# Ultrasonic wire embedding machine for card antennas

## Who needs it
Makers of contactless cards lay each antenna as a copper wire pressed into a plastic sheet. Small plants run one or two machines with their own fitters, so spares must come from ordinary catalogues. We plan 30 machines a year.

## What it must do
- Take PVC sheets of 480 x 400 mm, up to 0.3 mm thick, with 5 x 5 cards at 96 x 80 mm pitch. Loading is by hand.
- Lay, cut and finish enamelled wire of 0.08 to 0.13 mm from spools with a 16 mm bore.
- Lay a five-turn antenna, about 1.1 m of wire, in 12 s.
- Keep the wire within 0.05 mm of its drawn path.
- Press on the wire with a set force between 2.5 and 20 N.

## Where it stands
- Indoors and dry, with plastic clippings about.
- At most 2.0 m wide and 1.5 m deep when closed, monitor included; at most 2.6 m high with its guards open.
- At most 1100 kg.
- Work surface 1.0 to 1.3 m above the floor.
- 220 V single phase, 2 kW; shop air at 0.6 MPa.

## People
- A hand leans on the work surface with 300 N, and on keyboard or monitor with 100 N.
- No powered motion within reach while a guard is open, except slow set-up with a button held. ISO 12100 and IEC 60204-1 apply.
- 19 inch monitor with VESA 100 mount.

## Cost and making
- Parts and outside work: at most EUR 18,000 a machine.
- We are a small special-machine builder with turning, welding, milling, sheet metal, sawing and assembly. Local firms do castings, grinding, heat treatment, gears, coating, plastics and circuit boards.

**Design reasoning**

## What the sheet and wire ask for

The tip must reach 480 x 400 mm. Five turns are about 1100 mm of wire, so 12 s asks for a mean of 92 mm/s. I size the axes for 400 mm/s, reached in 0.1 s (4 m/s²), so that corners and moves between cards cost little.

The tip pushes with only 20 N. Stiffness matters for the path, not for strength. A full sheet takes at least 25 x 12 s = 5 min, so hand loading under a lifting hood is quick enough.

## What moves, and what stands still

| Choice | Option | At the brief's limits | Result |
|---|---|---|---|
| Layout | Table moves under a bridge | 500 mm table + 400 mm travel sweeps 900 mm, a whole bed's depth; the 300 N hand lands on its guides | out |
| | Gantry on two legs | stiffest, but needs a second screw, servo and drive, and a leg on each side of the sheet | out on cost |
| | Arm cantilevered from a rear column, fixed table | one drive per axis; front and right side stay open | chosen |
| Wire depth | Z servo holds a height | an error of 0.05 mm is half a wire | out |
| | Air cylinder holds a force | follows sheet and table | chosen |
| X and Y drive | Linear motors and scales | fast, but far dearer than screws | out on cost |
| | Ground ball screws | catalogue spares | chosen |
| Bed | Granite, 150 mm | 450 kg for 252 kg of steel: 1148 kg in all | over 1100 kg |
| | Steel plate, 30 mm | 1190 x 900 mm | chosen |

## Can an arm be stiff enough?

The arm is a steel plate, 25 mm thick and 160 mm high. At full reach the tip is 535 mm in front of the column. Under 20 N the arm bends 20 x 535³ / (3 x 210,000 x 8.53 million) = 0.0006 mm. The tip hangs 182 mm beside the plate's middle, and the twist adds about 0.006 mm.

Sideways the plate alone is weak. A 35 x 45 mm rib screwed along its top raises the second moment from 0.21 to 1.39 million mm⁴, 6.7 times, if plate and rib act as one. At 4 m/s² the 11 kg at full reach then bend it 44 x 535³ / (3 x 210,000 x 1.39 million) = 0.008 mm, and its own mass about 0.01 mm more. Column and guide blocks are still to be worked out.

The bed rests on pads 1090 mm apart. As about 65 kg crosses it, it dips 640 x 1090³ / (48 x 210,000 x 2.03 million) = 0.04 mm. A plate of 15 mm would dip eight times as much. The frame below is welded 80 x 80 x 6 mm tube.

## Three axes from two kits

| Axis | Travel | Needs | Has |
|---|---|---|---|
| X | 550 mm | 65 kg x 4 m/s² = 260 N | 2π x 1.27 N m / 10 mm x 0.9 = 720 N, 2160 N peak |
| Y | 450 mm | 11 kg x 4 m/s² = 45 N | the same |
| Z | 50 mm | 3 kg = 30 N | 2π x 0.32 N m / 5 mm x 0.9 = 360 N |

The moving masses are estimates. Spinning up the 1.7 kg screw takes another 1.7 x 0.01² / 2 x 2500 = 0.2 N m, so X needs about 0.7 of its 1.27 N m. Y's motor is stronger than it needs, but sharing X's 400 W servo, drive, guide blocks and bearings shortens the spares list. At 3000 rpm a 10 mm lead gives 500 mm/s, above the 400 needed. No reducer is needed.

Paired angular contact bearings take the thrust. At peak, the screw's M15 locknut thread sees 2160 N / 150 mm² = 14 MPa on top of its preload. Eight M8 screws hold the X base by friction, at 270 N each of about 1600 N (16 kN preload, friction 0.1). Z's motor has a brake, because the head could drive its screw backwards.

Limit sensors trip 10 mm before the rubber buffers, which leaves 530 x 430 mm to work in.

## Pressing, cutting and finishing the wire

The wire runs through a bought 70 kHz transducer and a hardened steel tip. A cylinder of 10 mm bore presses them down a small rail. Constant air at 0.15 MPa under the piston lifts 10 N against a 4 N slide. Above it, 0.11 to 0.33 MPa gives 78.5 mm² x pressure - 6 N = 2.5 to 20 N.

A second cylinder clamps the wire. Two air slides, 39 N each, carry a blade and a presser. The blade's shoe lands either side of the wire and stops the edge 0.03 mm above the sheet; the next move breaks the neck. The presser then pushes the wire's end in.

## Holding a thin sheet flat

The table is 11 mm stainless plate, ground on both faces, on a 19 mm aluminium carrier and four posts. Its vacuum grooves lie in the lanes between cards and along two edges of the sheet, so every antenna has solid metal below it. They cover about 12,500 mm²; at 0.06 MPa they hold 750 N. The hose's fitting screws straight into the table, so the vacuum crosses no joint.

## Materials and processes at 30 a year

No piece repays a mould or a pattern, so shapes stay flat, folded, sawn, milled or turned.

| Pieces | Material | Process and what it asks |
|---|---|---|
| Frame, panel posts, monitor arm | S235 | sawn and welded; square cuts, one mitre |
| Cabinet, bands, hoods | DC01, 2 mm | laser, deburred, folded, coated; reliefs at corners, clinch nuts for threads |
| Bed, X base, arm | S235 ground plate | cut, drilled, nickel plated; base and arm have their rail grooves and drive dowel holes made in one set-up |
| Column, saddle, head, bearing blocks | 6061-T6 | milled, the blocks anodised; few set-ups |
| Table | stainless 304 | cut, ground, grooved |
| Pulley, spool dish and knob | 6061-T6 | turned |
| Spool post, presser, clamp seat and plunger | stainless 304 | turned |
| Horn tip | 42CrMo4 | turned, hardened, polished |
| Blade | O1 | cut, hardened, ground |
| Panes | acrylic, 4 mm | cut; the hood's bent hot |
| Buffers | NBR | cut from sheet |

Where dowels stand far apart, as under the X base (610 mm), one hole is round and the other a slot.

Sheet edges as cut would cut hands. Every sheet piece, the stainless and galvanised ones too, is therefore deburred before it is folded, except at the holes for clinch nuts and studs, which grip by that metal.

## Guards

Front and rear hoods lift on gas struts. Each has a switch at its lip and one on the roof. These, four side-door switches, a rear light curtain and the emergency stop all act on one safety relay. A stop vents the tools, but the horn's lifting air and the table's vacuum stay on. In locked set-up mode the axes creep at 30 mm/s while the start button is held. Only the motion card sets that speed; an independent monitor must be added.

## Bought parts, cables and hoses

Rails, screws, servos, cylinders, valves, PC and struts are catalogue items. For the 70 kHz transducer and generator, spares from ordinary catalogues are not shown; a supplier must be named. Our own board joins the motion card to the sensors and valves.

Cables rise through bushes in the bed, pass a drag chain behind the column, and a second along the arm. Loose loops reach the head and take up its lift. A stainless cover keeps clippings off the X screw.

## Assembly and service

1. Weld and coat the frame; fit plinth and feet.
2. Fit the electrical panel, drawer, doors and band.
3. Lay the bed, then X base, drive, carriage and column.
4. Set the table, then lower the enclosure on.
5. Bring in the arm, built on the bench with saddle and head.
6. Fit side doors, hoods and side panels, then wire and tune.

The electrical panel faces the rear doors. The spool comes off upwards after one knob.

## Check against the brief

| Target | Verdict |
|---|---|
| 480 x 400 mm sheet | met: 530 x 430 mm between limits |
| Wire and spool | 16 mm bore met by a 15.9 mm post; laying, cutting and finishing to be tested |
| Antenna in 12 s | to be tested; axes reach 400 mm/s |
| Path within 0.05 mm | to be tested |
| 2.5 to 20 N | 20 N met by calculation; 2.5 N to be tested, as friction in guide and cylinder counts there |
| Closed size | met: 1.77 of 2.0 m wide, 1.30 of 1.5 m deep |
| Height, guards open | met: 2.29 of 2.6 m |
| Mass | met: 950 of 1100 kg |
| Work height | met: 1160 mm, within 1000 to 1300 |
| 2 kW, 220 V | met: motors 900 W / 0.8 + generator 150 + PC 250 + monitor 25 + 24 V supply 120 = 1670 W |
| Air at 0.6 MPa | met: the tools run at 0.5 MPa |
| Clippings | to be tested: the X screw is covered, those of Y and Z are not, and need covers if clippings reach them |
| 300 N on table | met: between posts, a 100 mm strip of the carrier alone would see 300 x 470 / 4 / 6017 = 6 MPa of its 276; about 0.03 mm of dip at the table's middle, and less in the bed |
| 100 N on keyboard, monitor | both to be tested; the monitor's wall screws see about 750 N each, but the sheet post behind them is not worked out |
| Guarding and standards | not met while the hazard below stands and the set-up speed lacks its independent monitor; the rest to be tested |
| VESA 100 | met: M4 holes, 100 x 100 mm |
| EUR 18,000 | not costed: parts and outside work are still to be priced; served by the single arm, the shared axis kit, ball screws and folded sheet |

Still open, to be settled before release:

- Rails have 0.04 mm of room in their grooves, which may show in the path: each must be screwed down against one wall.
- The column's foot has two round dowel holes 236 mm apart. I estimate that one column in twelve will need reaming. One hole must become a slot.
- A steel horn tip must still prove itself at 70 kHz; its tuned length is to be worked out.

Trade-offs I accept:

- A sheet that leaves grooves uncovered will not hold.
- The side door beside the monitor opens only 110 degrees.
- Some screws differ little in length.

One hazard I don't accept, and it must go before release; the model still lacks the pull straps:

- The open hood's lip is 2.17 m up, a long reach for a short operator, who may climb on something to shut it and fall. Each hood needs a pull strap that the shortest operator can reach, and that hangs outside and clear of the buttons when the hood is shut. Shut, the lip is only 0.09 m above the band, so a useful strap falls across the band and on to the drawer or a door; its fixing, place and length are to be worked out and tried.

design.py (build123d, millimetres) builds the pieces and their assembly, and ends with product, the parts list, where each made piece names the folder of its shop programs. Its other words: bodies: what moves as one, the first standing still; joins: how the copies of a body hold; joints: a tree, each at 0 in the pose drawn; stops: copies that meet at the end of a range; loops: pins that close a linkage; couples: gears, screws, belts and cables; cables: drawn only; order: each copy with the way it comes from, and how far; show: about six seconds of the product at work; carries: the load of its use; yearly: how many are made in a year; spec: the ratings, loads, sizes and flows of such a product; drives: what moves each axis; tools: tool points with their payload. Part 1 of 5:

FILE: design.py
"""X carries a column along the back of the bed, Y carries a saddle along the column's arm, and Z lifts the head.
On the head an air cylinder presses the horn on the sheet, a second works the wire clamp, and two air slides the cutter and the presser."""
import math
from contextlib import contextmanager
from itertools import accumulate, product as combinations
from types import SimpleNamespace as Sizes

from build123d import *


# ---------------------------------------------------------------- standards
PITCH = {3: 0.5, 4: 0.7, 5: 0.8, 6: 1, 8: 1.25, 10: 1.5, 12: 1.75, 20: 2.5}  # ISO metric coarse
CLEARANCE = {3: 3.4, 4: 4.5, 5: 5.5, 6: 6.6, 8: 9, 10: 11, 12: 13.5}
COUNTERBORE = {3: 6.5, 4: 8, 5: 10, 6: 11, 8: 15, 10: 18, 12: 20}
CAP_HEAD = {3: 5.5, 4: 7, 5: 8.5, 6: 10, 8: 13, 10: 16, 12: 18}  # ISO 4762
BUTTON_HEAD = {3: 5.7, 4: 7.6, 5: 9.5, 6: 10.5}  # ISO 7380
KEY = {3: 2.5, 4: 3, 5: 4, 6: 5, 8: 6, 10: 8, 12: 10}  # hexagon sockets
CLINCH_HOLE, CLINCH_BODY, CLINCH_SHANK = {4: 5.4, 5: 6.4, 6: 8.7}, {4: (7.9, 2), 5: (8.7, 2), 6: (11, 4)}, 0.9  # self-clinching nuts
TIGHT = 0.02  # holes for dowels and pressed rings are reamed this much under, or over on the side that slips
LEAD_IN = 0.5  # chamfer at the mouth of seats and dowel holes
DOWEL_SLOT = 2  # in the X base and the table, the second dowel stands in a slot this much longer than wide

# ---------------------------------------------------------------- cabinet
SHEET, THIN = 2, 1.5  # painted steel, stainless covers; each is bent on its own thickness
ROOT = 2 * SHEET + 1  # from a folded edge back to the end of its relief
X_OUT, Y_OUT = 650, 600
POST_W = 85
X_IN = X_OUT - POST_W
Y_DOOR, Y_SILL, Y_HOOD, Y_TOP = 560, 495, 555, 330
SILL_LIP = 25
Z_PLINTH, Z_BASE, Z_APRON = 130, 210, 755
Z_BAND, Z_BAND_EDGE, Z_DECK = 875, 900, 980
Z_SILL, Z_KNEE, Z_KINK, Z_TOP = 1065, 1165, 1825, 2010
Y_LEDGE = 455  # inner edge of sill and band
Y_RETURN = 470  # where the corner posts end on the sides
FOOT_D, FOOT_H, FOOT_STUD, FOOT_TOP = 100, 72, 20, 200

LEG_X, LEG_Y = 555, 490
TUBE, TUBE_WALL, TUBE_R = 80, 6, 9  # frame tube
BAR, BAR_WALL, BAR_R = 40, 3, 5  # lintels
X_FRAME, Y_FRAME = LEG_X + TUBE / 2, LEG_Y + TUBE / 2
Z_LEG, FOOT_PLATE_T = 170, 20
Z_FLOOR = Z_LEG + TUBE
Z_RAILS = (Z_LEG + TUBE / 2, Z_BAND - TUBE / 2)
FLOOR_RAIL_Y, BEAM_Y = 200, 330
SIDE_SCREW_Y, SIDE_SCREW_ROW = (-350, 0, 350), 22  # two rows of M6 on each side rail
RING_GAP, RING_HOLE = 2, 10  # plinth and band are welded rings: their room round the frame, shimmed at the screws, and their holes for M6
SHIM, RING_WASHER = 20, (6.4, 18, 1.6)
PAD, PAD_X = 60, 545  # bed pads
BED_X, BED_Y, BED_T = X_FRAME, 450, 30
Z_BED = Z_DECK + BED_T
MULLION_W, MULLION_T, MULLION_Z = 40, 10, (225, 752)  # the panel posts are of the same flat bar
DECK_SCREW_X = 615  # the enclosure is screwed to the side bands here

DOOR_GAP, DOOR_DEPTH, DOOR_WASHER, DOOR_PLAY = 4, 20, 1.6, 0.8  # the play is set by the plinth's height, in its large holes
DOOR_W = X_IN - 1.5 * DOOR_GAP
DOOR_H = Z_APRON - Z_BASE - 2 * DOOR_WASHER - DOOR_PLAY
PIVOT_IN = 12  # pivot from the door's edge
PIVOT_X, PIVOT_Y = X_IN - DOOR_GAP - PIVOT_IN, Y_DOOR - DOOR_DEPTH / 2
LATCH_X, LATCH_Z, LATCH_W, LATCH_H = 62, 482, 28, 88
LATCH_CUT, LATCH_SCREW, LATCH_CAM = (22, 60), 37, -16
LATCH_GRIP = Y_DOOR - Y_FRAME + 1  # door and mullion, and room for their paint
MAGNET_D, MAGNET_X, MAGNET_Z = 12, -12, 700

DRAWER_W, DRAWER_Z = 736, (797, 872)
DRAWER_LIP, DRAWER_TRAVEL = 18, 280
TRAY_W, TRAY_L, TRAY_H, TRAY_Z = 700, 420, 55, 803
SLIDE_L, SLIDE_H, SLIDE_T, SLIDE_Y, SLIDE_Z = 380, 45, 12.7, -335, 831
SLIDE_SCREWS, HANGER_X = (-150, 0, 150), 390
PULL_L, PULL_W, PULL_CUT = 110, 40, (100, 28)

PLATE_X, PLATE_L, PLATE_W = 208, 530, 100  # button plate
PLATE_SCREWS = (255, 40)
BUTTON_X = {"Stop button": 25, "Start button": 108, "Selector": 200, "Emergency stop": 292}
ROCKER_X = (350, 402)
BUTTON_HOLE, ROCKER_CUT = 22.5, (13, 19.2)  # IEC 60947 22 mm holes; KCD1 rocker

# ---------------------------------------------------------------- enclosure
PROFILE = [(Y_SILL, Z_DECK), (Y_SILL, Z_SILL), (Y_HOOD, Z_KNEE), (Y_HOOD, Z_KINK), (Y_TOP, Z_TOP)]
Y_OPENING, Z_SIDE_SILL = 470, 1140
OPENING = [(Y_OPENING, 1805), (290, 1950)]  # upper corners of the side doors' opening
SIDE_GAP, STILE, STILE_MEETING, STILE_BOTTOM = 3, 35, 58, 50
SIDE_PULL = (26, 1535)
SIDE_HINGE_Z, SIDE_MAGNET = (1260, 1700), (90, 1162)
DOOR_SWITCH = (150, 1160)
SIDE_OPEN, SIDE_OPEN_AT_MONITOR = 180, 110
SIDE_HINGE = Sizes(length=50, leaf=22, axis=6, top=0, screw=4, at=(16, 16), sunk=2.3, opens=SIDE_OPEN)
PANE_T, PANE_LAP, PANE_BEND, PAPER_T = 4, 20, 16, 0.3
PANE_HOLE = 5.5  # M4 with room for the acrylic to grow

HOOD_X, HOOD_OPEN = 555, 87
HINGE_X, HINGE_Y, HINGE_GAP = 450, 265, 8
HOOD_HINGE = Sizes(length=100, leaf=34, axis=4, top=4, screw=6, at=(35, 24), sunk=3.5, opens=100)
HINGE_Z = Z_TOP + HOOD_HINGE.axis
HOOD_LIP, BUMPER_H, BUMPER_X = 24, 3, 480
CHEEK_T, CHEEK_W = 8, 25
HINGE_BAR, HINGE_BAR_Y = (40, 10), -31  # flat bar from cheek to cheek, under the hinges
HOOD_RIB, HOOD_RIB_Z = (15, 5), 1195  # flat bar on edge, under the window
WINDOW_X, WINDOW_R, WINDOW_TOP, WINDOW_LOW = 490, 25, 50, 1253
BARE_BEND = (55, 32)  # the paper is stripped this far above and below the pane's bend
HANDLE_PITCH, HANDLE_H = 120, 42
STRUT_X, STRUT_FRAME, STRUT_HOOD = 534, (-339, 1932), (-520, 1787)  # 365 apart with the hood open, 232 shut
BOSS_D = 20
STRUT_D, STRUT_ROD, STRUT_TUBE, STRUT_STROKE, STUD_REACH = 18, 8, 195, 140, 13  # stock 8/18 gas spring, 365 and 225 between its balls
ROOF_Y, ROOF_H = HINGE_Y - HINGE_GAP, 40
LAMP_L, LAMP_Y, LAMP_SCREW = 540, -200, 300
SWITCH_X, SWITCH_Z, SWITCH_SCREW = -432, 1985, 25
LIP_Y, LIP_NOSE, LIP_SCREWS = 480, (12, 1), (17, -15)  # a switch in each sill looks up at the hood's lip, 2 away
CURTAIN_X, CURTAIN_Z, CURTAIN_L, CURTAIN_SCREW = 583, 1430, 490, 258
ACCESS_AT, ACCESS = (607, 1735), (26, 60)  # plugged holes in the posts, at the side doors' upper hinges

MONITOR_W, MONITOR_H, MONITOR_Z, MONITOR_YAW = 445, 300, 1443, 15
ARM_Y, ARM_Z, ARM_SECTION = -512, 1370, (30, 80)
ARM_REACH, ARM_CORNER, WALL_PLATE = 290, 4, (60, 140, 6)  # to 30 past the monitor's middle
BACKING = (66, 160, 8)  # inside the post, behind the wall plate
WALL_SCREWS, VESA, VESA_Z, VESA_T = (16, 56), 100, 1466, 3  # VESA 100

# ---------------------------------------------------------------- axes
# One kit for X and Y, a small one for Z. u runs along an axis, v across it, w up from its base.
LARGE = Sizes(  # HGR20 rails, HGH20CA blocks, 2010 ball screw, 400 W servo of 60 square
    name="", rail_w=20, rail_h=17.5, rail_pitch=60, rail_screw=5, rail_sunk=8.5, rail_screw_l=20, groove=2,
    block_w=44, block_l=77.5, block_h=30, block_lift=4.6, block_holes=(18, 16), block_screw=5, block_tap=6, block_at=50,
    deck=60, screw_h=33, screw_d=20, lead=10, buffer=10, buffer_d=34,
    nut_d=36, nut_l=57, nut_at=-28, flange=(58, 44, 10), nut_circle=47, nut_screw=6,
    bolt=6, top=58, housing=(40, 66), housing_holes=(10, 26),
    fixed=(40, 66), fixed_holes=((10, 30), 25), bearing=(15, 32, 9), shoulder=26, cap=(48, 6), cap_hole=16, cap_screw=4,
    locknut=(25, 16), end=(20, 86), end_hole=33, tail_bearing=(15, 32, 9), tail_clip=(14.3, 21),
    gap=73, shaft_end=12, coupling=(34, 40), pinch=(4, 12), bracket=(16, 86), bracket_hole=35,
    motor=(60, 115), pilot=50, motor_circle=70, motor_screw=5, motor_shaft=(14, 30), bolt_l=65, dowel=(5, 12), dowel_at=17)
SMALL = Sizes(  # MGN12 rails, MGN12C blocks, 1205 ball screw, 100 W servo of 40 square with brake
    name="small ", rail_w=12, rail_h=8, rail_pitch=25, rail_screw=3, rail_sunk=4.5, rail_screw_l=10, groove=1,
    block_w=27, block_l=34.7, block_h=13, block_lift=3, block_holes=(7.5, 10), block_screw=3, block_tap=3.5, block_at=40,
    deck=45, screw_h=22, screw_d=12, lead=5, buffer=5, buffer_d=22,
    nut_d=24, nut_l=35, nut_at=-5, flange=(40, 30, 8), nut_circle=32, nut_screw=4,
    bolt=4, top=43, housing=(24, 48), housing_holes=(6, 18),
    fixed=(22, 52), fixed_holes=((11,), 20), bearing=(10, 26, 8), shoulder=21, cap=(36, 5), cap_hole=13, cap_screw=3,
    locknut=(18, 12), end=(12, 52), end_hole=20, tail_bearing=(8, 22, 7), tail_clip=(7.6, 12.5),
    gap=42, shaft_end=8, coupling=(26, 26), pinch=(3, 10), bracket=(12, 60), bracket_hole=24,
    motor=(40, 120), pilot=30, motor_circle=46, motor_screw=4, motor_shaft=(8, 25), bolt_l=45, dowel=(3, 8), dowel_at=10.5)

RAIL_PLAY = 0.04  # of a rail in its groove
NIP, FLOAT = 0.15, 0.3  # the thrust bearings stand proud for their cap to clamp; the tail journal slides as the screw warms
BUFFER_LAND, RELIEF = 4, 2  # width of the ring that backs a buffer on its fixed block; room behind the bearings' inner rings
X_LINE, X_CARRIAGE = 240, -70  # y of the X screw; x of its carriage as drawn
BASE_T, BASE_W, BASE_U = 20, 240, (-120, 665)
BASE_SCREWS, BASE_DOWELS = ((-75, 155, 385, 615), 105), (-35, 575)
CARRIAGE = (180, 260, 20)
COVER_X, COVER_W, COVER_FOOT, COVER_SCREW = (-360, 545), 194, 25, 70
COVER_LIP, COVER_LEDGE, COVER_SHORT, COVER_HOLD = 12, 35, 15, 24  # the last three are taken from a bracket's web
Z_CARRIAGE = Z_BED + BASE_T + LARGE.deck + CARRIAGE[2]
ARM_FACE, ARM_T, ARM_ENDS, ARM_HEIGHTS, Y_LINE = -55, 25, (-500, 330), (1200, 1360), 1290
COLUMN_T = 65
COLUMN_W, COLUMN_FOOT, COLUMN_NOTCH = 180, 45, (202, 20)
COLUMN_X = ARM_FACE - ARM_T - COLUMN_T / 2
FOOT_SCREWS, ARM_SCREWS = (18, 118), (50, (1240, 1320))
SENSOR_BOX, SENSOR_BOX_Z, SENSOR_BOX_EAR = (60, 50, 40), 1290, 32  # on the column's left side
RIB = (35, 45)
RIB_SCREWS = ((-430, -250, -70, 110), 1335)
Y_HEAD = 50  # y of the horn as drawn
SADDLE_T, SADDLE_W, SADDLE_NECK, SADDLE_Z = 15, 180, 124, (1190, 1390, 1460)
SADDLE_FACE = ARM_FACE + LARGE.deck + SADDLE_T
Z_HEAD = 1260  # middle of the Z blocks as drawn

# The limit sensors of X and Y see a guide block's steel body 10 before the nut meets its buffer
X = Sizes(name="X", kit=LARGE, stroke=550, now=165, rails=(-80, 80), rail_u=(-90, 640), rail_holes=12,
          sensors=((-66, -30, 616), -50.5), plate=CARRIAGE[2], sunk=7.5, screws=(50, 25), base="frame", rider="column")
Y = Sizes(name="Y", kit=LARGE, stroke=450, now=435, rails=(-76, 56), rail_u=(-90, 540), rail_holes=11,
          sensors=((-66, -30, 516), -46.5), plate=SADDLE_T, sunk=7.5, screws=(45, 20), base="column", rider="saddle")
Z = Sizes(name="Z", kit=SMALL, stroke=50, now=6, rails=(-42, 42), rail_u=(-64, 131), rail_holes=8,
          sensors=((-43, 89), -63), plate=10, sunk=6, screws=(40, 12), base="saddle", rider="head")
X.frame = Pos(X_CARRIAGE - X.now, X_LINE, Z_BED + BASE_T)
Y.frame = Plane((ARM_FACE, Y_HEAD - Y.now, Y_LINE), x_dir=(0, 1, 0), z_dir=(1, 0, 0)).location
Z.frame = Plane((SADDLE_FACE, Y_HEAD, Z_HEAD - Z.now), x_dir=(0, 0, 1), z_dir=(1, 0, 0)).location
for axis in (X, Y, Z):
    axis.tail = axis.kit.nut_at - axis.kit.nut_l - axis.kit.buffer  # inner face of the end block
    axis.head = axis.kit.nut_at + axis.stroke + axis.kit.buffer  # inner face of the fixed block
    axis.bracket = axis.head + axis.kit.fixed[0] + axis.kit.gap

CHAIN_W, CHAIN_H, CHAIN_WALL = 52, 22, (7, 3.5)  # drag chain 15 x 38
CHAIN_PITCH, CHAIN_LINKS, CHAIN_BEND = 30, 16, 30  # six hinges make its half turn
CHAIN_TAB, CHAIN_LIFT, CHAIN_RISE = 50, 11.5, 110  # end brackets: length, height of the first pin, from one foot to the other
X_CHAIN = Sizes(at=(130, 411), lying=3, span=54)  # fixed end; links in the lower run as drawn
Y_CHAIN = Sizes(at=(-86, -190), lying=2, span=98.5)
for chain in (X_CHAIN, Y_CHAIN):
    chain.bends = [CHAIN_BEND * (0 <= k - chain.lying < 180 // CHAIN_BEND) for k in range(CHAIN_LINKS)]
    chain.pins = list(accumulate(chain.bends, lambda pin, bend: pin * Rot(0, -bend, 0) * Pos(CHAIN_PITCH, 0), initial=Pos(0, 0, CHAIN_LIFT)))
    chain.end, _, chain.high = chain.pins[-1].position
CHAIN_PLATE_T, BUNDLE_X = 10, -185
CABLE_PORT, MOTOR_PORT, CORNER_PORT = (35, X_CHAIN.at[1], 50), (480, 400, 25), (570, 425, 25)  # cable holes in the bed: x, y, size
LINER_PORT, CHEEK_PORTS, GROMMET = (605, 1125), [(-271, 1968), (271, 1968), (LAMP_Y, 1990)], 18  # and in the side frames
BIN_AT, BIN = (-415, -160), (320, 480, 70)  # open tray on the bed, left of the table
BIN_SCREWS = (100, 200)

# ---------------------------------------------------------------- table
TABLE_AT, TABLE, Z_TABLE = (210, -160), (560, 500, 11), 1160
FACING = 0.5  # comes off each side of the table's and the carrier's plate
SKIRT_W, SKIRT_FRONT, SKIRT_TOP = 590, 265, 5  # front from the table's middle; top under the table's face
SKIRT_SCREW_Y = 180
CARRIER_T, TABLE_POST_D, TABLE_POSTS, POST_STUD = 19, 40, (235, 195), (10, 18)
TABLE_POST_H = Z_TABLE - TABLE[2] - CARRIER_T - Z_BED
POST_TAP = 18
TABLE_POST = [(0, -POST_STUD[1]), (3.8, -POST_STUD[1]), (POST_STUD[0] / 2, 1.2 - POST_STUD[1]), (POST_STUD[0] / 2, -4), (3.8, -4), (3.8, 0),
              (TABLE_POST_D / 2, 0), (TABLE_POST_D / 2, TABLE_POST_H), (0, TABLE_POST_H)]
TABLE_SCREW_X, TABLE_SCREW_Y, TABLE_DOWEL_Y, TABLE_DOWEL = 265, 235, 120, (5, 16)
CARD_PITCH = (96, 80)  # ID-1 cards of 85.6 x 54
WORK = (5 * CARD_PITCH[0], 5 * CARD_PITCH[1], 0.3)  # PVC sheet for 5 x 5 cards
# The vacuum grooves lie in the lanes between the cards, so that every antenna has solid table under it
VACUUM_X, VACUUM_Y = ([(k - 1.5) * pitch for k in range(4)] for pitch in CARD_PITCH)
VACUUM_GROOVE, VACUUM_REACH = (3, 1), (230, 193)  # 12 500 mm2, which hold the sheet with 750 N at 0.6 bar
VACUUM_PORT, HOSE_HOLE = (VACUUM_X[2], VACUUM_Y[1]), 18
LOCATING_PINS = [(-WORK[0] / 2 - 2, -120), (-WORK[0] / 2 - 2, 120), (0, WORK[1] / 2 + 2)]

# ---------------------------------------------------------------- head: from the horn's axis, at the table's face
PLATE_BACK = -50
PLATE_FACE = PLATE_BACK + Z.plate
HEAD = Pos(SADDLE_FACE + SMALL.deck - PLATE_BACK, Y_HEAD, Z_TABLE)
HEAD_W, HEAD_Z = 120, (40, 215)
TIP_Z, STROKE, CLAMP_STROKE = 13, 10, 2  # tool height as drawn; stroke of horn, cutter and presser
SLIDE_RAIL_Z, SLIDE_BLOCK_Z = (40, 100), 80
SLIDER_BACK = PLATE_FACE + SMALL.block_h
SLIDER_T, SLIDER_W, SLIDER_TOP, LUG_T = 8, 44, 120, 8
HOLDER_X, HOLDER_Z, TRANSDUCER_D = (SLIDER_BACK + SLIDER_T, 20), (40, 66), 30
HOLDER_SCREWS, HOLDER_GRUBS, COOLING = (17.5, (46, 60)), (45, 61), (34, 4)
HORN = [(0, 0), (1, 0), (2, 4), (4, 10), (4, 14), (1.9, 14), (1.9, 15.5), (2.5, 16.1), (2.5, 21.4), (1.9, 22), (0, 22)]  # M5 stud
HORN_FLATS = 7  # for a spanner
HORN_SEAT, HORN_MOUTH, HORN_BORE = 14, (0.4, 0.2), (1.6, 3.5)
HORN_FUNNEL, HORN_ENTRY = 118, 3  # the cone that leads the wire into the mouth; countersink at the top
CYLINDER = Sizes(t=15, w=24, l=46, rod=16, holes=(8.5, 10))  # free-mount cylinder of 10 bore
CYLINDER_PORTS, WIRE_D = (20, 39), 0.11
FLOATING = Sizes(d=12, l=16, rod=5)  # floating joint between that cylinder's rod and the slider
# Air slides of 10 bore with a ball guide for 1.7 N m. From the foot of the table: x toward the ports, z up
AIR_SLIDE = Sizes(w=20, deep=40, l=59, foot=(36, 8), back=5, piston=22, taps=(12, 30), bolts=(34, (24, 48)), ports=(16, 40))
CUTTER_X, CUTTER_Z, TOOL_Z = 26, 43, 28  # face of the slides' tables; underside of their base; foot of the tables
CUTTER_BASE = [(PLATE_FACE, 26), (CUTTER_X, 26), (CUTTER_X, AIR_SLIDE.w / 2), (82, AIR_SLIDE.w / 2), (82, 36), (PLATE_FACE + 10, 36), (PLATE_FACE + 10, 56), (PLATE_FACE, 56)]
CUTTER_BASE_H, CUTTER_SCREWS = 42, (47, (60, 78))
BLADE_X, BLADE, BLADE_EDGE, BLADE_ANGLE, BLADE_SCREW = 18, (16, 15, 1.5), 6, 30, 4
# The shoe lands on the sheet either side of the wire and stops the edge short of it. The edge is set on a foil, and leaves a neck that the next move breaks.
SHOE_ARCH, CUT_GAP = (7, 2), 0.03
PRESSER_AT, TOOL_SUNK = (14, -AIR_SLIDE.w), 4.5
PRESSER = [(0, 0), (1.5, 0), (2.5, 1), (2.5, 2), (5, 4.5), (5, 7), (2.01, 7), (2.01, 13.8), (1.6, 14.5), (0, 14.5)]  # shank 0.02 tight
CLAMP_X, CLAMP_W, CLAMP_Z, CLAMP_SLOT = (PLATE_FACE, 26), 24, (195, 215), (-6, 14, 6.5)
CLAMP_SCREW_Y, GUIDE_SCREWS = 6, (-20, (200, 210))
SEAT = [(0, -6), (1.6, -6), (2.01, -5.3), (2.01, 0), (3, 0), (3, 5.2), (2.7, 5.5), (0, 5.5)]  # shank 0.02 tight
PLUNGER, PLUNGER_TAP = [(0, 0), (2.7, 0), (3, 0.3), (3, 12), (0, 12)], 6.5
GUIDE_X, GUIDE_TOP, GUIDE_T = (-34, 6), 298, 6
PULLEY_AT, DRAG_AT, SENSOR_R = (-13, 243), (-22, 272), 10
EYE_AT, EYE_H, EYE_WING, EYE_SCREW_X = (DRAG_AT[0] - 2.3, 292), 12, 3, (-9, 0)  # an eyelet turns the wire into the plane of the tensioner's discs
PULLEY = [(6.495, -3.5), (7, -4), (15, -4), (15, -2.5), (13, -0.5), (13, 0.5), (15, 2.5), (15, 4), (5, 4), (5, 2.5), (6.495, 2.5)]  # seat for a 624 bearing
PULLEY_BEARING, SPACER = (4, 13, 5), (6.5, 4.2, CLAMP_W / 2 - 2.5)
PULLEY_SHIM = (4.1, 6, 0.5)  # under the axle screw's head, so that it clamps the inner ring alone
SPOOL_AT, SPOOL_Z, SPOOL_D, SPOOL_H, WINDING_D = (101, -3), 1513, 75, 112, 63
SPOOL_HOLE, SPOOL_SHOULDER = 16, 75  # IEC 60264 spools have a bore of 16; the knob clamps those from 80 long
SPOOL_POST_D, SPOOL_STUD, SPOOL_BORE = 5 / 8 * 25.4, 10, 5  # the wire leaves over the top flange and runs down the hollow post
DISH = [(5.25, 0), (30, 0), (30, 6), (47.5, 8), (47.5, 18), (5.25, 18)]
SPOOL_ENDS = (-48, SPOOL_H + 24)
SPOOL_POST = [(SPOOL_BORE / 2, SPOOL_ENDS[0]), (4, SPOOL_ENDS[0]), (5, SPOOL_ENDS[0] + 1), (5, -4), (3.9, -4), (3.9, 0), (SPOOL_POST_D / 2, 0), (SPOOL_POST_D / 2, SPOOL_SHOULDER),
              (3.9, SPOOL_SHOULDER), (3.9, SPOOL_SHOULDER + 4), (5, SPOOL_SHOULDER + 4), (5, SPOOL_ENDS[1] - 1), (4, SPOOL_ENDS[1]), (SPOOL_BORE / 2, SPOOL_ENDS[1])]
SPOOL_KNOB = [(5, -3), (7.4, -3), (7.9, -2.5), (7.9, 0), (11, 0), (11, 8), (14, 8), (15, 9), (15, 14), (14, 15), (5, 15)]  # its spigot centres the spool; smooth, as the wire sweeps over it
EYELET = (2, 7, 1.2)  # ceramic, flared at both mouths: bore, flange, flange's height
SPOOL_BRACKET, SPOOL_BRACKET_T = [(0, 0), (30, 0), (50, 70), (95, 70), (95, 92), (0, 92)], 20
SPOOL_SCREW_Z = (15, 42)

# ---------------------------------------------------------------- electrics, all of them
PANEL_Y, PANEL_X, PANEL_Z = 202, 510, (280, 780)
PANEL_POST_X, PANEL_POST_TOP, PANEL_SCREW_Z = LEG_X - TUBE / 2 - MULLION_W / 2, 860, (320, 740)  # the posts lean on the side rails
DRIVE_X, DRIVE_Z, DRIVE_EAR, DRIVE_DEPTH = (130, 220, 310), 650, 84, 135
DRIVE_PLUGS = {"mains": (-4, 35, 40), "motor": (-4, -35, 40), "signals": (17, 30, 45), "safe torque off": (17, -8, 14), "encoder": (17, -35, 22)}  # x, y, length
MOTOR_PLUGS, POLE_PITCH, PORT_PITCH = (0.55, 0.85), 11, 20  # power and encoder plugs, as parts of the motor's length
FILTER_AT, FILTER_EAR = (20, 650), 52
DIN_X, DIN_Z, DIN_L, DIN_SCREWS = 130, 410, 500, (-235, 0, 235)  # TS35 rail to EN 60715
DIN_UNITS = {"Terminal strip": (-60, 90, 50, 45), "Power supply": (40, 63, 125, 113), "Safety relay": (112, 67.5, 99, 114),
             "Contactor": (175, 45, 78, 85), "Breaker": (320, 36, 82, 70)}  # x, width, height, depth
BOARD_AT, BOARD, BOARD_HOLES, STANDOFF_H = (-230, 660), (160, 100, 1.6), ((75, 45), (33, 30)), 10
BOARD_PLUG_H = 7
BOARD_PLUGS = {"supply": (-62, 40), "motion card": (-10, 40), "generator": (38, 40), "force": (58, 40), "X drive": (-45, 20), "Y drive": (-10, 20), "Z drive": (15, 20),
               "X sensors": (-60, -41), "Y sensors": (-42, -41), "Z sensors": (-24, -41), "head": (-8, -41), "buttons": (9, -41), "safety": (23.5, -41),
               "valves": (42, -41), "vacuum": (61, -41), "brake": (68, -26), "fan": (68, -8)}
AIR_UNITS = {"Valve manifold": (-300, 400, 150, 70, 55), "Force regulator": (-330, 510, 50, 70, 50),
             "Vacuum ejector": (-210, 510, 60, 36, 40), "Balance regulator": (-110, 510, 42, 42, 60), "Dump valve": (-300, 320, 80, 50, 70)}  # x, z, width, height, depth
PC_AT, PC, GENERATOR_AT, GENERATOR = (-330, -200), (180, 420, 360), (270, -230), (240, 300, 110)
STRAP_AT = (470, 400)  # earth studs for the doors
EARTH_AT, PANEL_EARTH = (440, 300), (230, 330)
FAN_AT, FAN, FAN_HOLE, FAN_SCREW = (-150, 400), 120, 114, 52.5
VENT_Z, VENT_SLOT, VENT_COUNT = 690, (6, 70), 21
ISOLATOR_AT, ISOLATOR_SCREW, AIR_INLET_AT, AIR_SCREW = (330, 700), 24, (-250, 480), (30, -13)
MAINS_GLAND, AIR_GLAND, MONITOR_GLAND = (330, 330), (-80, 480), (-400, 770)

# ---------------------------------------------------------------- ways and places
UP, DOWN = Rot(0, 0, 0), Rot(180, 0, 0)
FRONT, BACK = Rot(90, 0, 0), Rot(-90, 0, 0)
RIGHT, LEFT = Rot(0, 90, 0), Rot(0, -90, 0)
HALF_TURN = Rot(0, 0, 180)


def both(size, about=0):
    return (about - size, about + size)


def spots(x, y, z, way=UP):
    """Places at every combination of x, y and z (numbers or lists), with their z axis along way."""
    return [Pos(*point) * way for point in combinations(*(v if hasattr(v, "__iter__") else [v] for v in (x, y, z)))]


def on(frame, places):
    """Places given in a frame, as the product sees them."""
    return [frame * place for place in places]


def within(frame, places):
    """Places of the product, as a piece in that frame sees them."""
    return on(frame.inverse(), places)


def lifted(places, height):
    return [place * Pos(0, 0, height) for place in places]


def twice(places):
    """Front and rear, or left and right."""
    return [*places, *on(HALF_TURN, places)]


def mirrored(half):
    return [*half, *((-a, b) for a, b in reversed(half))]


def inset(points, by, closed=True):
    """The outline or line moved to its left; by may be a list, one for each edge."""
    line = [Vector(p) for p in points]
    ways = [(b - a).normalized() for a, b in zip(line, line[1:] + line[:closed])]
    edges = [(Vector(-w.Y, w.X), d) for w, d in zip(ways, by if isinstance(by, list) else [by] * len(ways))]
    before, after = (edges[-1:] + edges, edges) if closed else (edges[:1] + edges, edges + edges[-1:])
    corners = []
    for p, (m, a), (n, b) in zip(line, before, after):
        turn = m.cross(n).Z
        corners.append(p + (m * a if abs(turn) < 1e-9 else Vector(a * n.Y - b * m.Y, b * m.X - a * n.X) / turn))
    return [(p.X, p.Y) for p in corners]


def face_of(a, b):
    """The frame on a face that runs from a to b in (y, z) and looks to the front: origin at a, y up, z outward."""
    (low_y, low_z), (high_y, high_z) = sorted((a, b), key=lambda p: p[1])
    return Pos(0, *a) * Rot(math.degrees(math.atan2(high_z - low_z, high_y - low_y)), 0, 0)


# The side frames: x along the machine's depth, y up from the deck, z inward.
SIDES = twice([Pos(-X_OUT, 0, Z_DECK) * Plane.YZ.location])
SIDE_OUTLINE = mirrored([(y, z - Z_DECK) for y, z in PROFILE])
ARCH = [(y, z - Z_DECK) for y, z in OPENING]
SIDE_DOOR = inset([(0, Z_SIDE_SILL - Z_DECK), (Y_OPENING, Z_SIDE_SILL - Z_DECK), *ARCH, (0, ARCH[-1][1])], [SIDE_GAP] * 4 + [SIDE_GAP - 1])
SIDE_WINDOW = inset(SIDE_DOOR, [STILE_BOTTOM, STILE + 10, STILE, STILE, STILE_MEETING])
BOSS_L, BOSS_SEATS = X_OUT - SHEET - STRUT_X - STUD_REACH, spots(both(STRUT_FRAME[0]), STRUT_FRAME[1] - Z_DECK, SHEET)
DOOR_SWITCHES = spots(both(DOOR_SWITCH[0]), DOOR_SWITCH[1] - Z_DECK, DOOR_DEPTH, DOWN)
DOOR_STUD = Pos(-PIVOT_IN, 0, DOOR_DEPTH / 2 + 1) * RIGHT
MAGNET_SEATS = spots(both(SIDE_MAGNET[0]), SIDE_MAGNET[1] - Z_DECK, DOOR_DEPTH, DOWN)
SIDE_PANE_SCREWS = [Pos(*p) for p in inset(SIDE_WINDOW, -PANE_LAP / 2 + 1)]

# The hood as shut, in (y, z) from its hinge.
HOODS = [Pos(0, -HINGE_Y, HINGE_Z) * Rot(-HOOD_OPEN, 0, 0), HALF_TURN * Pos(0, -HINGE_Y, HINGE_Z)]
HOOD_LOW = Z_SILL + BUMPER_H
HOOD_LINE = [(HINGE_Y - y, z - HINGE_Z) for y, z in [(HINGE_Y + HINGE_GAP, Z_TOP), *PROFILE[:1:-1], (Y_SILL + 2, HOOD_LOW), (Y_SILL + 2 - HOOD_LIP, HOOD_LOW)]]
SLOPE, FACE, KICK = face_of(HOOD_LINE[2], HOOD_LINE[1]), face_of(HOOD_LINE[2], HOOD_LINE[3]), face_of(HOOD_LINE[3], HOOD_LINE[4])
WINDOW_UP, WINDOW_DOWN = round(math.dist(*HOOD_LINE[1:3])) - WINDOW_TOP, Z_KINK - WINDOW_LOW
PANE_SCREWS = [*on(SLOPE, spots((*both(WINDOW_X + PANE_LAP / 2), 0), WINDOW_UP + PANE_LAP / 2, -SHEET, DOWN)),
               *on(FACE, spots(both(WINDOW_X + PANE_LAP / 2), (-60, -WINDOW_DOWN / 2), -SHEET, DOWN)),
               *on(FACE, spots((*both(WINDOW_X + PANE_LAP / 2), 0), -WINDOW_DOWN - PANE_LAP / 2, -SHEET, DOWN))]
HANDLE = KICK * Pos(0, -math.dist(*HOOD_LINE[3:5]) / 2, 0)
HOOD_BALL = (STRUT_HOOD[0] + HINGE_Y, STRUT_HOOD[1] - HINGE_Z)
STRUT_ENDS = [[(turn * Pos(STRUT_X, *STRUT_FRAME)).position, (hood * Pos(STRUT_X, *HOOD_BALL)).position] for turn, hood in zip((UP, HALF_TURN), HOODS)]
STRUT_OPEN, STRUT_SHUT = ((b - a).length for a, b in STRUT_ENDS)

BAND = Pos(0, -Y_OUT, Z_BAND)
BAND_LINE = [(Y_OUT - y, z - Z_BAND) for y, z in [(Y_LEDGE, Z_DECK), (Y_SILL, Z_DECK), (Y_OUT, Z_BAND_EDGE), (Y_OUT, Z_BAND), (Y_FRAME + RING_GAP, Z_BAND)]]
DESK = face_of(*BAND_LINE[1:3]) * Pos(PLATE_X, -math.dist(*BAND_LINE[1:3]) / 2, 0)  # the button plate's seat on the band
WALL = Pos(-X_OUT, ARM_Y, ARM_Z)
MONITOR_ARM = WALL * Pos(-WALL_PLATE[2], 0, 0) * Rot(0, 0, MONITOR_YAW)
MONITOR = MONITOR_ARM * Pos(-ARM_REACH + 30, -ARM_SECTION[0] / 2, VESA_Z - ARM_Z) * FRONT
PANEL = Pos(0, PANEL_Y, 0) * HALF_TURN * FRONT  # as seen through the rear doors: x to the right, y up, z toward them
LEFT_WALL, RIGHT_WALL = Pos(-X_FRAME, 0, 0) * Rot(0, 0, -90) * FRONT, Pos(X_FRAME, 0, 0) * Rot(0, 0, 90) * FRONT
LAMP = Pos(0, LAMP_Y, Z_TOP - SHEET) * DOWN
TABLE_TOP = Pos(*TABLE_AT, Z_TABLE)
BED, X_PLATE = Pos(0, 0, Z_BED), Pos(X_CARRIAGE, X_LINE, Z_CARRIAGE)
COLUMN, RIB_FRAME, SADDLE_FRAME = Pos(COLUMN_X, X_LINE, Z_CARRIAGE), Pos(ARM_FACE - ARM_T, 0, ARM_HEIGHTS[1]), Pos(SADDLE_FACE, Y_HEAD, SADDLE_Z[0])
SPOOL_FOOT = Pos(SADDLE_FACE, SPOOL_AT[1], SPOOL_Z - DISH[-1][1] - SPOOL_BRACKET[-1][1])
X_CHAIN.frame = Pos(*X_CHAIN.at, Z_BED)
Y_CHAIN.frame = Pos(*Y_CHAIN.at, ARM_HEIGHTS[1]) * Rot(0, 0, -90)

# Screw patterns, on the face that is tapped.
BED_SCREWS = spots(both(PAD_X), (-BEAM_Y, 0, BEAM_Y), Z_DECK)
X_BASE_SCREWS = on(X.frame, spots(BASE_SCREWS[0], both(BASE_SCREWS[1]), -BASE_T))
X_BASE_DOWELS = on(X.frame, spots(BASE_DOWELS, BASE_SCREWS[1], -BASE_T))
X_BASE_SEATS = within(X.frame, lifted(X_BASE_DOWELS, BASE_T))
BIN_BOLTS = spots(*map(both, BIN_SCREWS), 0)
COVER_H = Z_CARRIAGE + 3 - Z_BED
COVER_BRACKETS = [Pos(COVER_X[0], X_LINE, Z_BED), Pos(COVER_X[1], X_LINE, Z_BED) * HALF_TURN]
LEDGE_SCREWS, BRACKET_FOOT_SCREWS = spots(COVER_HOLD, both(COVER_SCREW), COVER_H), spots(10 - COVER_FOOT, both(COVER_SCREW), 0)
COVER_SCREWS = [screw for bracket in COVER_BRACKETS for screw in on(bracket, BRACKET_FOOT_SCREWS)]
POST_SEATS = on(Pos(*TABLE_AT, Z_BED), spots(*map(both, TABLE_POSTS), 0))
TABLE_SCREWS = spots(both(TABLE_SCREW_X), (0, *both(TABLE_SCREW_Y)), 0) + spots(0, both(TABLE_SCREW_Y), 0)
TABLE_DOWELS = twice([Pos(TABLE_SCREW_X, TABLE_DOWEL_Y)])
TABLE_SEATS = [place * DOWN for place in lifted(TABLE_DOWELS, -TABLE[2])]
VACUUM_LINES = [*([(x, y) for x in both(VACUUM_REACH[0])] for y in (*VACUUM_Y, *both(VACUUM_REACH[1]))), *([(x, y) for y in both(VACUUM_REACH[1])] for x in VACUUM_X)]
COLUMN_SCREWS = on(COLUMN, spots(*map(both, FOOT_SCREWS), 0))
COLUMN_DOWELS = on(COLUMN, spots(0, both(FOOT_SCREWS[1]), 0))
ARM_BOLTS = spots(ARM_FACE - ARM_T, both(ARM_SCREWS[0], X_LINE), ARM_SCREWS[1], LEFT)
ARM_DOWELS = spots(ARM_FACE - ARM_T, X_LINE, ARM_SCREWS[1], LEFT)
SENSOR_BOX_SEAT = Plane((COLUMN_X - COLUMN_T / 2, X_LINE, SENSOR_BOX_Z), x_dir=(0, 0, 1), z_dir=(-1, 0, 0)).location
RIB_BOLTS = spots(ARM_FACE - ARM_T, *RIB_SCREWS, LEFT)
SPOOL_SCREWS = on(SPOOL_FOOT, spots(0, 0, SPOOL_SCREW_Z, LEFT))
SLIDE_RAIL_SCREWS = spots(PLATE_FACE, 0, range(SLIDE_RAIL_Z[0] + 5, SLIDE_RAIL_Z[1], SMALL.rail_pitch), RIGHT)
SLIDER_SCREWS = spots(SLIDER_BACK, both(SMALL.block_holes[1]), both(SMALL.block_holes[0], SLIDE_BLOCK_Z), RIGHT)
HOLDER_BOLTS = spots(HOLDER_X[0], both(HOLDER_SCREWS[0]), HOLDER_SCREWS[1], LEFT)
CUTTER_BOLTS = spots(PLATE_FACE, *CUTTER_SCREWS, RIGHT)
CLAMP_BOLTS = spots(PLATE_FACE, both(CLAMP_SCREW_Y), sum(CLAMP_Z) / 2, LEFT)
GUIDE_BOLTS = spots(GUIDE_SCREWS[0], CLAMP_W / 2, GUIDE_SCREWS[1], BACK)
EYE_BOLTS = spots(EYE_SCREW_X, CLAMP_W / 2, EYE_AT[1], BACK)
EYE_SEAT = Pos(EYE_AT[0], -EYELET[2] - WIRE_D, EYE_AT[1]) * BACK
BLADE_BOLTS = spots(BLADE_X + THIN, both(BLADE_SCREW), TOOL_Z - LUG_T / 2, LEFT)
FORCE_CYLINDER = Pos(PLATE_FACE + CYLINDER.t / 2, 0, SLIDER_TOP + FLOATING.l - FLOATING.rod + CYLINDER.rod)
CUTTER_SLIDE, PRESSER_SLIDE = spots(CUTTER_X, (0, PRESSER_AT[1]), TOOL_Z)
AIR_SLIDE_BOLTS = spots(AIR_SLIDE.bolts[0], AIR_SLIDE.w / 2, AIR_SLIDE.bolts[1], FRONT)
TOOL_SCREWS = spots(AIR_SLIDE.taps, 0, 0, DOWN)
CYLINDER_SCREWS = spots(-CYLINDER.t / 2, both(CYLINDER.holes[0]), CYLINDER.holes[1], RIGHT)
AIR_SCREWS = spots(both(AIR_SCREW[0]), AIR_SCREW[1], 0)
BOARD_SCREWS = [place for x, y in BOARD_HOLES for place in spots(both(x), both(y), 0)]
BRACKET_SCREWS = spots(both(CHAIN_PITCH / 2, -CHAIN_TAB / 2 - 4), 0, 0)
PULLEY_AXLE, DRAG_STUD = (Pos(x, CLAMP_W / 2, z) * FRONT for x, z in (PULLEY_AT, DRAG_AT))


def hinge_screws(hinge, side):
    """On the face under one leaf; the hinge's axis is x."""
    return spots(both(hinge.at[0]), side * hinge.at[1], -hinge.axis)


def side_hinges(side):
    """The hinges of a side door, with the fixed leaf at their +y."""
    return [Pos(side * Y_OPENING, z - Z_DECK, -SIDE_HINGE.axis) * Rot(0, 0, side * 90) * DOWN for z in SIDE_HINGE_Z]


def ears(x, y, reach, upright=True):
    return spots(x, both(reach, y), 0) if upright else spots(both(reach, x), y, 0)


UNIT_SCREWS = [*(p for x in DRIVE_X for p in ears(x, DRIVE_Z, DRIVE_EAR)), *ears(*FILTER_AT, FILTER_EAR),
               *(p for x, z, width, *_ in AIR_UNITS.values() for p in ears(x, z, width / 2 + 7, upright=False))]
RAIL_SCREWS = spots([DIN_X + x for x in DIN_SCREWS], DIN_Z, 0)
SWITCHES = [Pos(SWITCH_X, -ROOF_Y, SWITCH_Z) * FRONT, Pos(SWITCH_X, ROOF_Y, SWITCH_Z) * HALF_TURN * FRONT]
SWITCH_SCREWS = [p for switch in SWITCHES for p in on(switch, ears(0, 0, SWITCH_SCREW, upright=False))]
HINGE_BOLTS = [p for x in both(HINGE_X) for p in on(Pos(x, 0), hinge_screws(HOOD_HINGE, -1))]
LIP_SWITCH = Pos(SWITCH_X, -LIP_Y, Z_SILL)
LIP_BOLTS = spots(both(LIP_SCREWS[0]), LIP_Y - Y_LEDGE - SHEET, LIP_SCREWS[1], BACK)
ACCESS_HOLES = [Pos(y, ACCESS_AT[1] - Z_DECK, X_OUT - ACCESS_AT[0]) * facing for y, facing in ((-Y_OPENING, RIGHT), (Y_OPENING, LEFT))]


def chain_screws(chain, moving):
    at, height = (chain.end, CHAIN_RISE) if moving else (0, 0)
    return on(chain.frame * Pos(at, 0, height), BRACKET_SCREWS)


def chain_plate_screws(chain):
    return lifted([place * Pos(0, chain.span * (1 if chain is Y_CHAIN else -1), 0) for place in chain_screws(chain, True)], -CHAIN_PLATE_T)


def rail_holes(axis):
    """Along a rail, from its middle."""
    return [(k - (axis.rail_holes - 1) / 2) * axis.kit.rail_pitch for k in range(axis.rail_holes)]


def base_screws(axis):
    """The screws that go into an axis's base: rails, the three blocks of the drive with their dowels, sensors."""
    kit = axis.kit
    rails = spots([sum(axis.rail_u) / 2 + u for u in rail_holes(axis)], axis.rails, -kit.groove)
    blocks = spots(axis.tail - kit.end[0] / 2, both(kit.end_hole), 0) + spots([axis.head + u for u in kit.fixed_holes[0]], both(kit.fixed_holes[1]), 0)
    bracket = spots(axis.bracket + kit.bracket[0] / 2, both(kit.bracket_hole), 0)
    dowels = spots((axis.tail - kit.end[0] / 2, axis.head + kit.fixed[0] / 2, axis.bracket + kit.bracket[0] / 2), both(kit.dowel_at), 0)
    return Sizes(rails=on(axis.frame, rails), blocks=on(axis.frame, blocks), bracket=on(axis.frame, bracket), dowels=on(axis.frame, dowels),
                 sensors=on(axis.frame, spots(*axis.sensors, 0)))


def block_screws(kit):
    """Through one riser into its two blocks."""
    return [u + du for u in both(kit.block_at) for du in both(kit.block_holes[0])], both(kit.block_holes[1])


def carriage_screws(axis):
    """The screws through an axis's carriage, on its outer face: into the blocks, into the nut housing."""
    kit, face = axis.kit, axis.frame * Pos(axis.now, 0, axis.kit.deck + axis.plate)
    blocks = [place for v in axis.rails for place in on(face * Pos(0, v), spots(*block_screws(kit), 0))]
    housing = on(face * Pos(kit.nut_at - kit.flange[2] - kit.housing[0] / 2, 0), spots(*map(both, kit.housing_holes), 0))
    return blocks, housing


def circle_of(diameter, angles):
    return [Pos(diameter / 2 * math.cos(math.radians(a)), diameter / 2 * math.sin(math.radians(a))) for a in angles]


def nut_screws(kit):
    return circle_of(kit.nut_circle, (45, 90, 135, 225, 270, 315))


def motor_screws(kit):
    return circle_of(kit.motor_circle, (45, 135, 225, 315))


def cap_screws(kit):
    return spots(both(kit.cap_hole), both(kit.cap_hole), 0)


def pinch_screws(kit):
    """Across the slit of each coupling hub, under the head."""
    return spots((kit.coupling[0] + kit.motor_shaft[0]) / 4, kit.pinch[0], (-0.19 * kit.coupling[1], -0.81 * kit.coupling[1]), BACK)


def floor_sockets(size):
    return spots((-50, 0, 50), size[1] / 2, 0.6 * size[2], BACK)


def floor_screws(at, size):
    return on(Pos(*at, Z_FLOOR + SHEET), spots(both(size[0] / 2 + 10), both(size[1] / 2 - 30), 0))


# ---------------------------------------------------------------- sketches and features
def outline(points, corners=(), radius=0):
    """A polygon, with the corners of these numbers rounded."""
    with BuildSketch() as shape:
        Polygon(*points, align=None)
        for k in corners:
            fillet(shape.vertices().sort_by_distance(Vector(points[k]))[0], radius)
    return shape.sketch


def strip(points, t=SHEET, radius=None):
    """The section of a sheet folded along points, with the metal on their left."""
    other, radius = inset(points, t, closed=False), radius or t
    with BuildSketch() as section:
        Polygon(*points, *reversed(other), align=None)
        for k in range(1, len(points) - 1):
            a, b, c = map(Vector, points[k - 1:k + 2])
            outer, inner = (points[k], other[k]) if (b - a).cross(c - b).Z > 0 else (other[k], points[k])
            fillet(section.vertices().sort_by_distance(Vector(inner))[0], radius)
            fillet(section.vertices().sort_by_distance(Vector(outer))[0], radius + t)
    return section.sketch


def tube(width, height, wall, radius):
    with BuildSketch() as section:
        RectangleRounded(width, height, radius)
        RectangleRounded(width - 2 * wall, height - 2 * wall, radius - wall, mode=Mode.SUBTRACT)
    return section.sketch


def flange(a, b, *legs):
    """Folds a flange up from the root line a to b of a blank on z = 0; legs: (outward, up) from its corner on."""
    a, b = Vector(a), Vector(b)
    along = (b - a).normalized()
    across = Plane(a, x_dir=(along.Y, -along.X), z_dir=-along)
    extrude(across * strip([(0, 0), (ROOT, 0), *((ROOT + out, up) for out, up in legs)]), amount=(b - a).length, dir=along)

def pan(points, depth, plain=()):
    """A blank on z = 0 with its edges folded up, but for the plain ones."""
    roots = inset(points, [0 if k in plain else ROOT for k in range(len(points))])
    extrude(outline(roots), amount=SHEET)
    for k, edge in enumerate(zip(roots, roots[1:] + roots[:1])):
        if k not in plain:
            flange(*edge, (0, depth))


def corners(x, y):
    return [(x[0], y[0]), (x[1], y[0]), (x[1], y[1]), (x[0], y[1])]


def slab(x, y, z, mode=Mode.ADD):
    """A box between limits."""
    with Locations((min(x), min(y), min(z))):
        Box(*(max(v) - min(v) for v in (x, y, z)), align=Align.MIN, mode=mode)


def barrel(diameter, z, places=(UP,), mode=Mode.ADD):
    """Cylinders between limits along the z of each place."""
    with Locations(*lifted(places, min(z))):
        Cylinder(diameter / 2, max(z) - min(z), align=(Align.CENTER, Align.CENTER, Align.MIN), mode=mode)


def hexagon(flats, z, mode=Mode.ADD):
    with BuildSketch() as section:
        RegularPolygon(flats / 2, 6, major_radius=False)
    extrude(Pos(0, 0, min(z)) * section.sketch, amount=max(z) - min(z), mode=mode)


def window(place, size, radius, depth=2 * SHEET):
    """A rounded cut-out through the sheet at a place."""
    with BuildSketch() as shape:
        RectangleRounded(*size, radius)
    extrude(place * shape.sketch, amount=depth, both=True, mode=Mode.SUBTRACT)


def turned(profile, mode=Mode.ADD):
    """Revolves (radius, z) points about z."""
    revolve(Plane.XZ * outline(profile), Axis.Z, mode=mode)


def drill(diameter, places, depth):
    barrel(diameter, (-depth, 0), places, Mode.SUBTRACT)


def tap(size, places, depth, blind=False):
    """Threads at their major diameter; a blind one has three pitches of core hole below."""
    drill(size, places, depth)
    if blind:
        drill(size - PITCH[size], places, depth + 3 * PITCH[size])


def clear(size, places, depth, sunk=0):
    drill(CLEARANCE[size], places, depth)
    if sunk:
        drill(COUNTERBORE[size], places, sunk)


def seat(diameter, places, depth):
    """Reamed or bored holes with a lead-in."""
    drill(diameter, places, depth)
    with Locations(*places):
        Cone(diameter / 2, diameter / 2 + LEAD_IN, LEAD_IN, align=(Align.CENTER, Align.CENTER, Align.MAX), mode=Mode.SUBTRACT)


def slot_mouth(places):
    """The plane on the second of two dowel holes, with x toward the first."""
    first, second = places
    return Plane(second.position, x_dir=first.position - second.position, z_dir=second.z_axis.direction)


def seat_and_slot(diameter, places, depth):
    """For two dowels far apart: a reamed hole locates, and a slot in line with it only keeps the piece from turning."""
    seat(diameter, places[:1], depth)
    mouth = slot_mouth(places)
    with BuildSketch() as shape:
        SlotCenterToCenter(DOWEL_SLOT, diameter)
    extrude(mouth * shape.sketch, amount=-depth, mode=Mode.SUBTRACT)
    chamfer(edges(Select.LAST).group_by(Axis(mouth.origin, mouth.z_dir))[-1], LEAD_IN)


def pierce(diameter, places, t=SHEET):
    """Holes through a sheet, from either face."""
    with Locations(*places):
        Hole(diameter / 2, t + 0.5)


def behind(places):
    return [place * DOWN for place in places]


def axis_base(axis, frame, length, thickness):
    """Grooves that line the rails up, dowel holes that line screw and motor up with them, and the tapped holes of an axis."""
    kit, screws = axis.kit, base_screws(axis)
    with Locations(*within(frame, on(axis.frame, spots(0, axis.rails, 0)))):
        Box(4 * length, kit.rail_w + RAIL_PLAY, 2 * kit.groove, mode=Mode.SUBTRACT)
    for size, places, reach in ((kit.rail_screw, screws.rails, kit.rail_screw_l - kit.rail_h + kit.rail_sunk + 1.5),
                                (kit.bolt, screws.blocks + screws.bracket, 16), (3, screws.sensors, 8)):
        blind = reach + 5 * PITCH[size] + kit.groove < thickness
        tap(size, within(frame, places), reach if blind else thickness, blind)
    seat(kit.dowel[0] - TIGHT, within(frame, screws.dowels), kit.dowel[1] / 2 + 1.5)


def dowel_holes(kit, u):
    """In the foot of a bearing block or motor bracket."""
    seat(kit.dowel[0] + TIGHT, spots(u, both(kit.dowel_at), 0, DOWN), kit.dowel[1] / 2 + 1.5)


def axis_carriage(axis, frame):
    """The counterbored holes of an axis's carriage."""
    blocks, housing = carriage_screws(axis)
    clear(axis.kit.block_screw, within(frame, blocks), axis.plate, axis.sunk)
    clear(axis.kit.bolt, within(frame, housing), axis.plate, axis.kit.bolt + 1.5)


# ---------------------------------------------------------------- frame, all of it
def make_leg():
    with BuildPart() as leg:
        extrude(tube(TUBE, TUBE, TUBE_WALL, TUBE_R), amount=Z_BAND - Z_LEG)
    return leg.part


def make_long_rail():
    with BuildPart() as rail:
        extrude(Plane.YZ * tube(TUBE, TUBE, TUBE_WALL, TUBE_R), amount=LEG_X - TUBE / 2, both=True)
        drill(6.6, spots(0, 0, -TUBE / 2, DOWN), TUBE_WALL)  # vent for welding
    return rail.part


def make_side_rail():
    with BuildPart() as rail:
        extrude(Plane.YZ * tube(TUBE, TUBE, TUBE_WALL, TUBE_R), amount=LEG_Y - TUBE / 2, both=True)
        tap(6, spots(SIDE_SCREW_Y, -TUBE / 2, both(SIDE_SCREW_ROW), FRONT), TUBE_WALL)
    return rail.part


def make_beam():
    with BuildPart() as beam:
        extrude(Plane.YZ * tube(TUBE, TUBE, TUBE_WALL, TUBE_R), amount=X_FRAME, both=True)
        tap(6, spots(both(HANGER_X), 0, -TUBE / 2, DOWN), TUBE_WALL)
    return beam.part


def make_lintel():
    with BuildPart() as lintel:
        extrude(Plane.YZ * tube(BAR, BAR, BAR_WALL, BAR_R), amount=LEG_X - TUBE / 2, both=True)
        drill(4.5, spots(100, BAR / 2, 0, BACK), BAR_WALL)  # vent for welding
    return lintel.part


def make_panel_post():
    with BuildPart() as post:
        slab(both(MULLION_W / 2), (0, MULLION_T), (0, PANEL_POST_TOP - Z_FLOOR - SHEET))
        tap(6, spots(0, 0, [z - Z_FLOOR - SHEET for z in PANEL_SCREW_Z], FRONT), MULLION_T)
    return post.part


def make_mullion():
    with BuildPart() as mullion:
        slab(both(MULLION_W / 2), (0, MULLION_T), (0, MULLION_Z[1] - MULLION_Z[0]))
        tap(4, spots(MAGNET_X, 0, MAGNET_Z - MULLION_Z[0], FRONT), MULLION_T)
    return mullion.part


def make_foot_plate():
    with BuildPart() as plate:
        extrude(outline(corners(both(TUBE / 2), both(TUBE / 2)), range(4), TUBE_R), amount=-FOOT_PLATE_T)
        tap(FOOT_STUD, [UP], FOOT_PLATE_T)
    return plate.part


def make_bed_pad():
    with BuildPart() as pad:
        extrude(outline(corners(both(PAD / 2), both(PAD / 2)), range(4), 5), amount=Z_BAND + TUBE - Z_DECK)
        tap(12, [UP], Z_DECK - Z_BAND - TUBE)
    return pad.part


def make_floor():
    frame = Pos(0, 0, Z_FLOOR)
    with BuildPart() as floor:
        slab(both(LEG_X + 10), both(LEG_Y - TUBE / 2 - 2), (0, SHEET))
        pierce(CLINCH_HOLE[5], within(frame, floor_screws(PC_AT, PC) + floor_screws(GENERATOR_AT, GENERATOR)))
        pierce(6, [Pos(EARTH_AT), *spots(*map(both, STRAP_AT), 0)])
    return floor.part


def make_bed():
    with BuildPart() as bed:
        extrude(outline(corners(both(BED_X), both(BED_Y)), range(4), 10), amount=-BED_T)
        clear(12, within(BED, lifted(BED_SCREWS, BED_T)), BED_T, 13)
        tap(8, within(BED, X_BASE_SCREWS), 18, blind=True)
        tap(POST_STUD[0], within(BED, POST_SEATS), BED_T)
        seat(6 - TIGHT, within(BED, X_BASE_DOWELS), 14)
        tap(4, within(BED, COVER_SCREWS + chain_screws(X_CHAIN, False)) + on(Pos(BIN_AT), BIN_BOLTS), 10, blind=True)
        for x, y, size in (CABLE_PORT, MOTOR_PORT):
            drill(size, [Pos(x, y)], BED_T)
        drill(CORNER_PORT[2], spots(both(CORNER_PORT[0]), both(CORNER_PORT[1]), 0), BED_T)
        drill(HOSE_HOLE, [Pos(TABLE_AT) * Pos(VACUUM_PORT)], BED_T)
    return bed.part


def make_sheet_bin():
    with BuildPart() as sheet_bin:
        pan(corners(both(BIN[0] / 2), both(BIN[1] / 2)), BIN[2])
        pierce(CLEARANCE[4], BIN_BOLTS)
    return sheet_bin.part


# ---------------------------------------------------------------- cabinet
def make_corner_post(height=Z_BAND - Z_BASE, gap=0):
    line = [(X_IN, -Y_FRAME - gap), (X_IN, -Y_OUT), (X_OUT, -Y_OUT), (X_OUT, -Y_RETURN), (X_FRAME + gap, -Y_RETURN)]
    with BuildPart() as post:
        extrude(strip([(x - X_OUT, y + Y_OUT) for x, y in line]), amount=height / 2, both=True)
    return post.part


def make_plinth_corner():
    return make_corner_post(Z_BASE - Z_PLINTH, RING_GAP)


def make_front_plinth():
    with BuildPart() as plinth:
        extrude(Plane.YZ * strip([(Y_DOOR - Y_FRAME - RING_GAP, 0), (0, 0), (0, Z_PLINTH - Z_BASE), (18, Z_PLINTH - Z_BASE)]), amount=X_IN, both=True)
        pierce(CLEARANCE[6], spots(both(PIVOT_X), Y_DOOR - PIVOT_Y, 0))
    return plinth.part


def make_side_plinth():
    with BuildPart() as plinth:
        slab(both(Y_RETURN), (Z_PLINTH - Z_BASE, 0), (0, SHEET))
        pierce(RING_HOLE, spots(SIDE_SCREW_Y, Z_RAILS[0] - SIDE_SCREW_ROW - Z_BASE, 0))
    return plinth.part


def make_rear_apron(drawer=False):
    with BuildPart() as apron:
        extrude(Plane.YZ * strip([(0, Z_BAND - Z_APRON), (0, 0), (Y_DOOR - Y_FRAME, 0)]), amount=X_IN, both=True)
        pierce(CLEARANCE[6], spots(both(PIVOT_X), Y_DOOR - PIVOT_Y, 0))
        if drawer:
            slab(both(DRAWER_W / 2 + 3), (0, SHEET), (DRAWER_Z[0] - 3 - Z_APRON, Z_BAND), Mode.SUBTRACT)
    return apron.part


def make_front_apron():
    return make_rear_apron(drawer=True)


def make_door(latch=False):
    """About its pivot, at half height; the face lies on z = 0."""
    with BuildPart() as door:
        pan(corners((-PIVOT_IN, DOOR_W - PIVOT_IN), both(DOOR_H / 2)), DOOR_DEPTH)
        pierce(8.2, spots(0, both(DOOR_H / 2), DOOR_DEPTH / 2, FRONT))
        pierce(6, [DOOR_STUD])
        if latch:
            middle = Pos(PIVOT_X - LATCH_X, LATCH_Z - Z_BASE - DOOR_WASHER - DOOR_H / 2)
            window(middle, [size + 0.5 for size in LATCH_CUT], 0.2)
            pierce(CLEARANCE[4], on(middle, ears(0, 0, LATCH_SCREW)))
    return door.part


def make_latch_door():
    return make_door(latch=True)
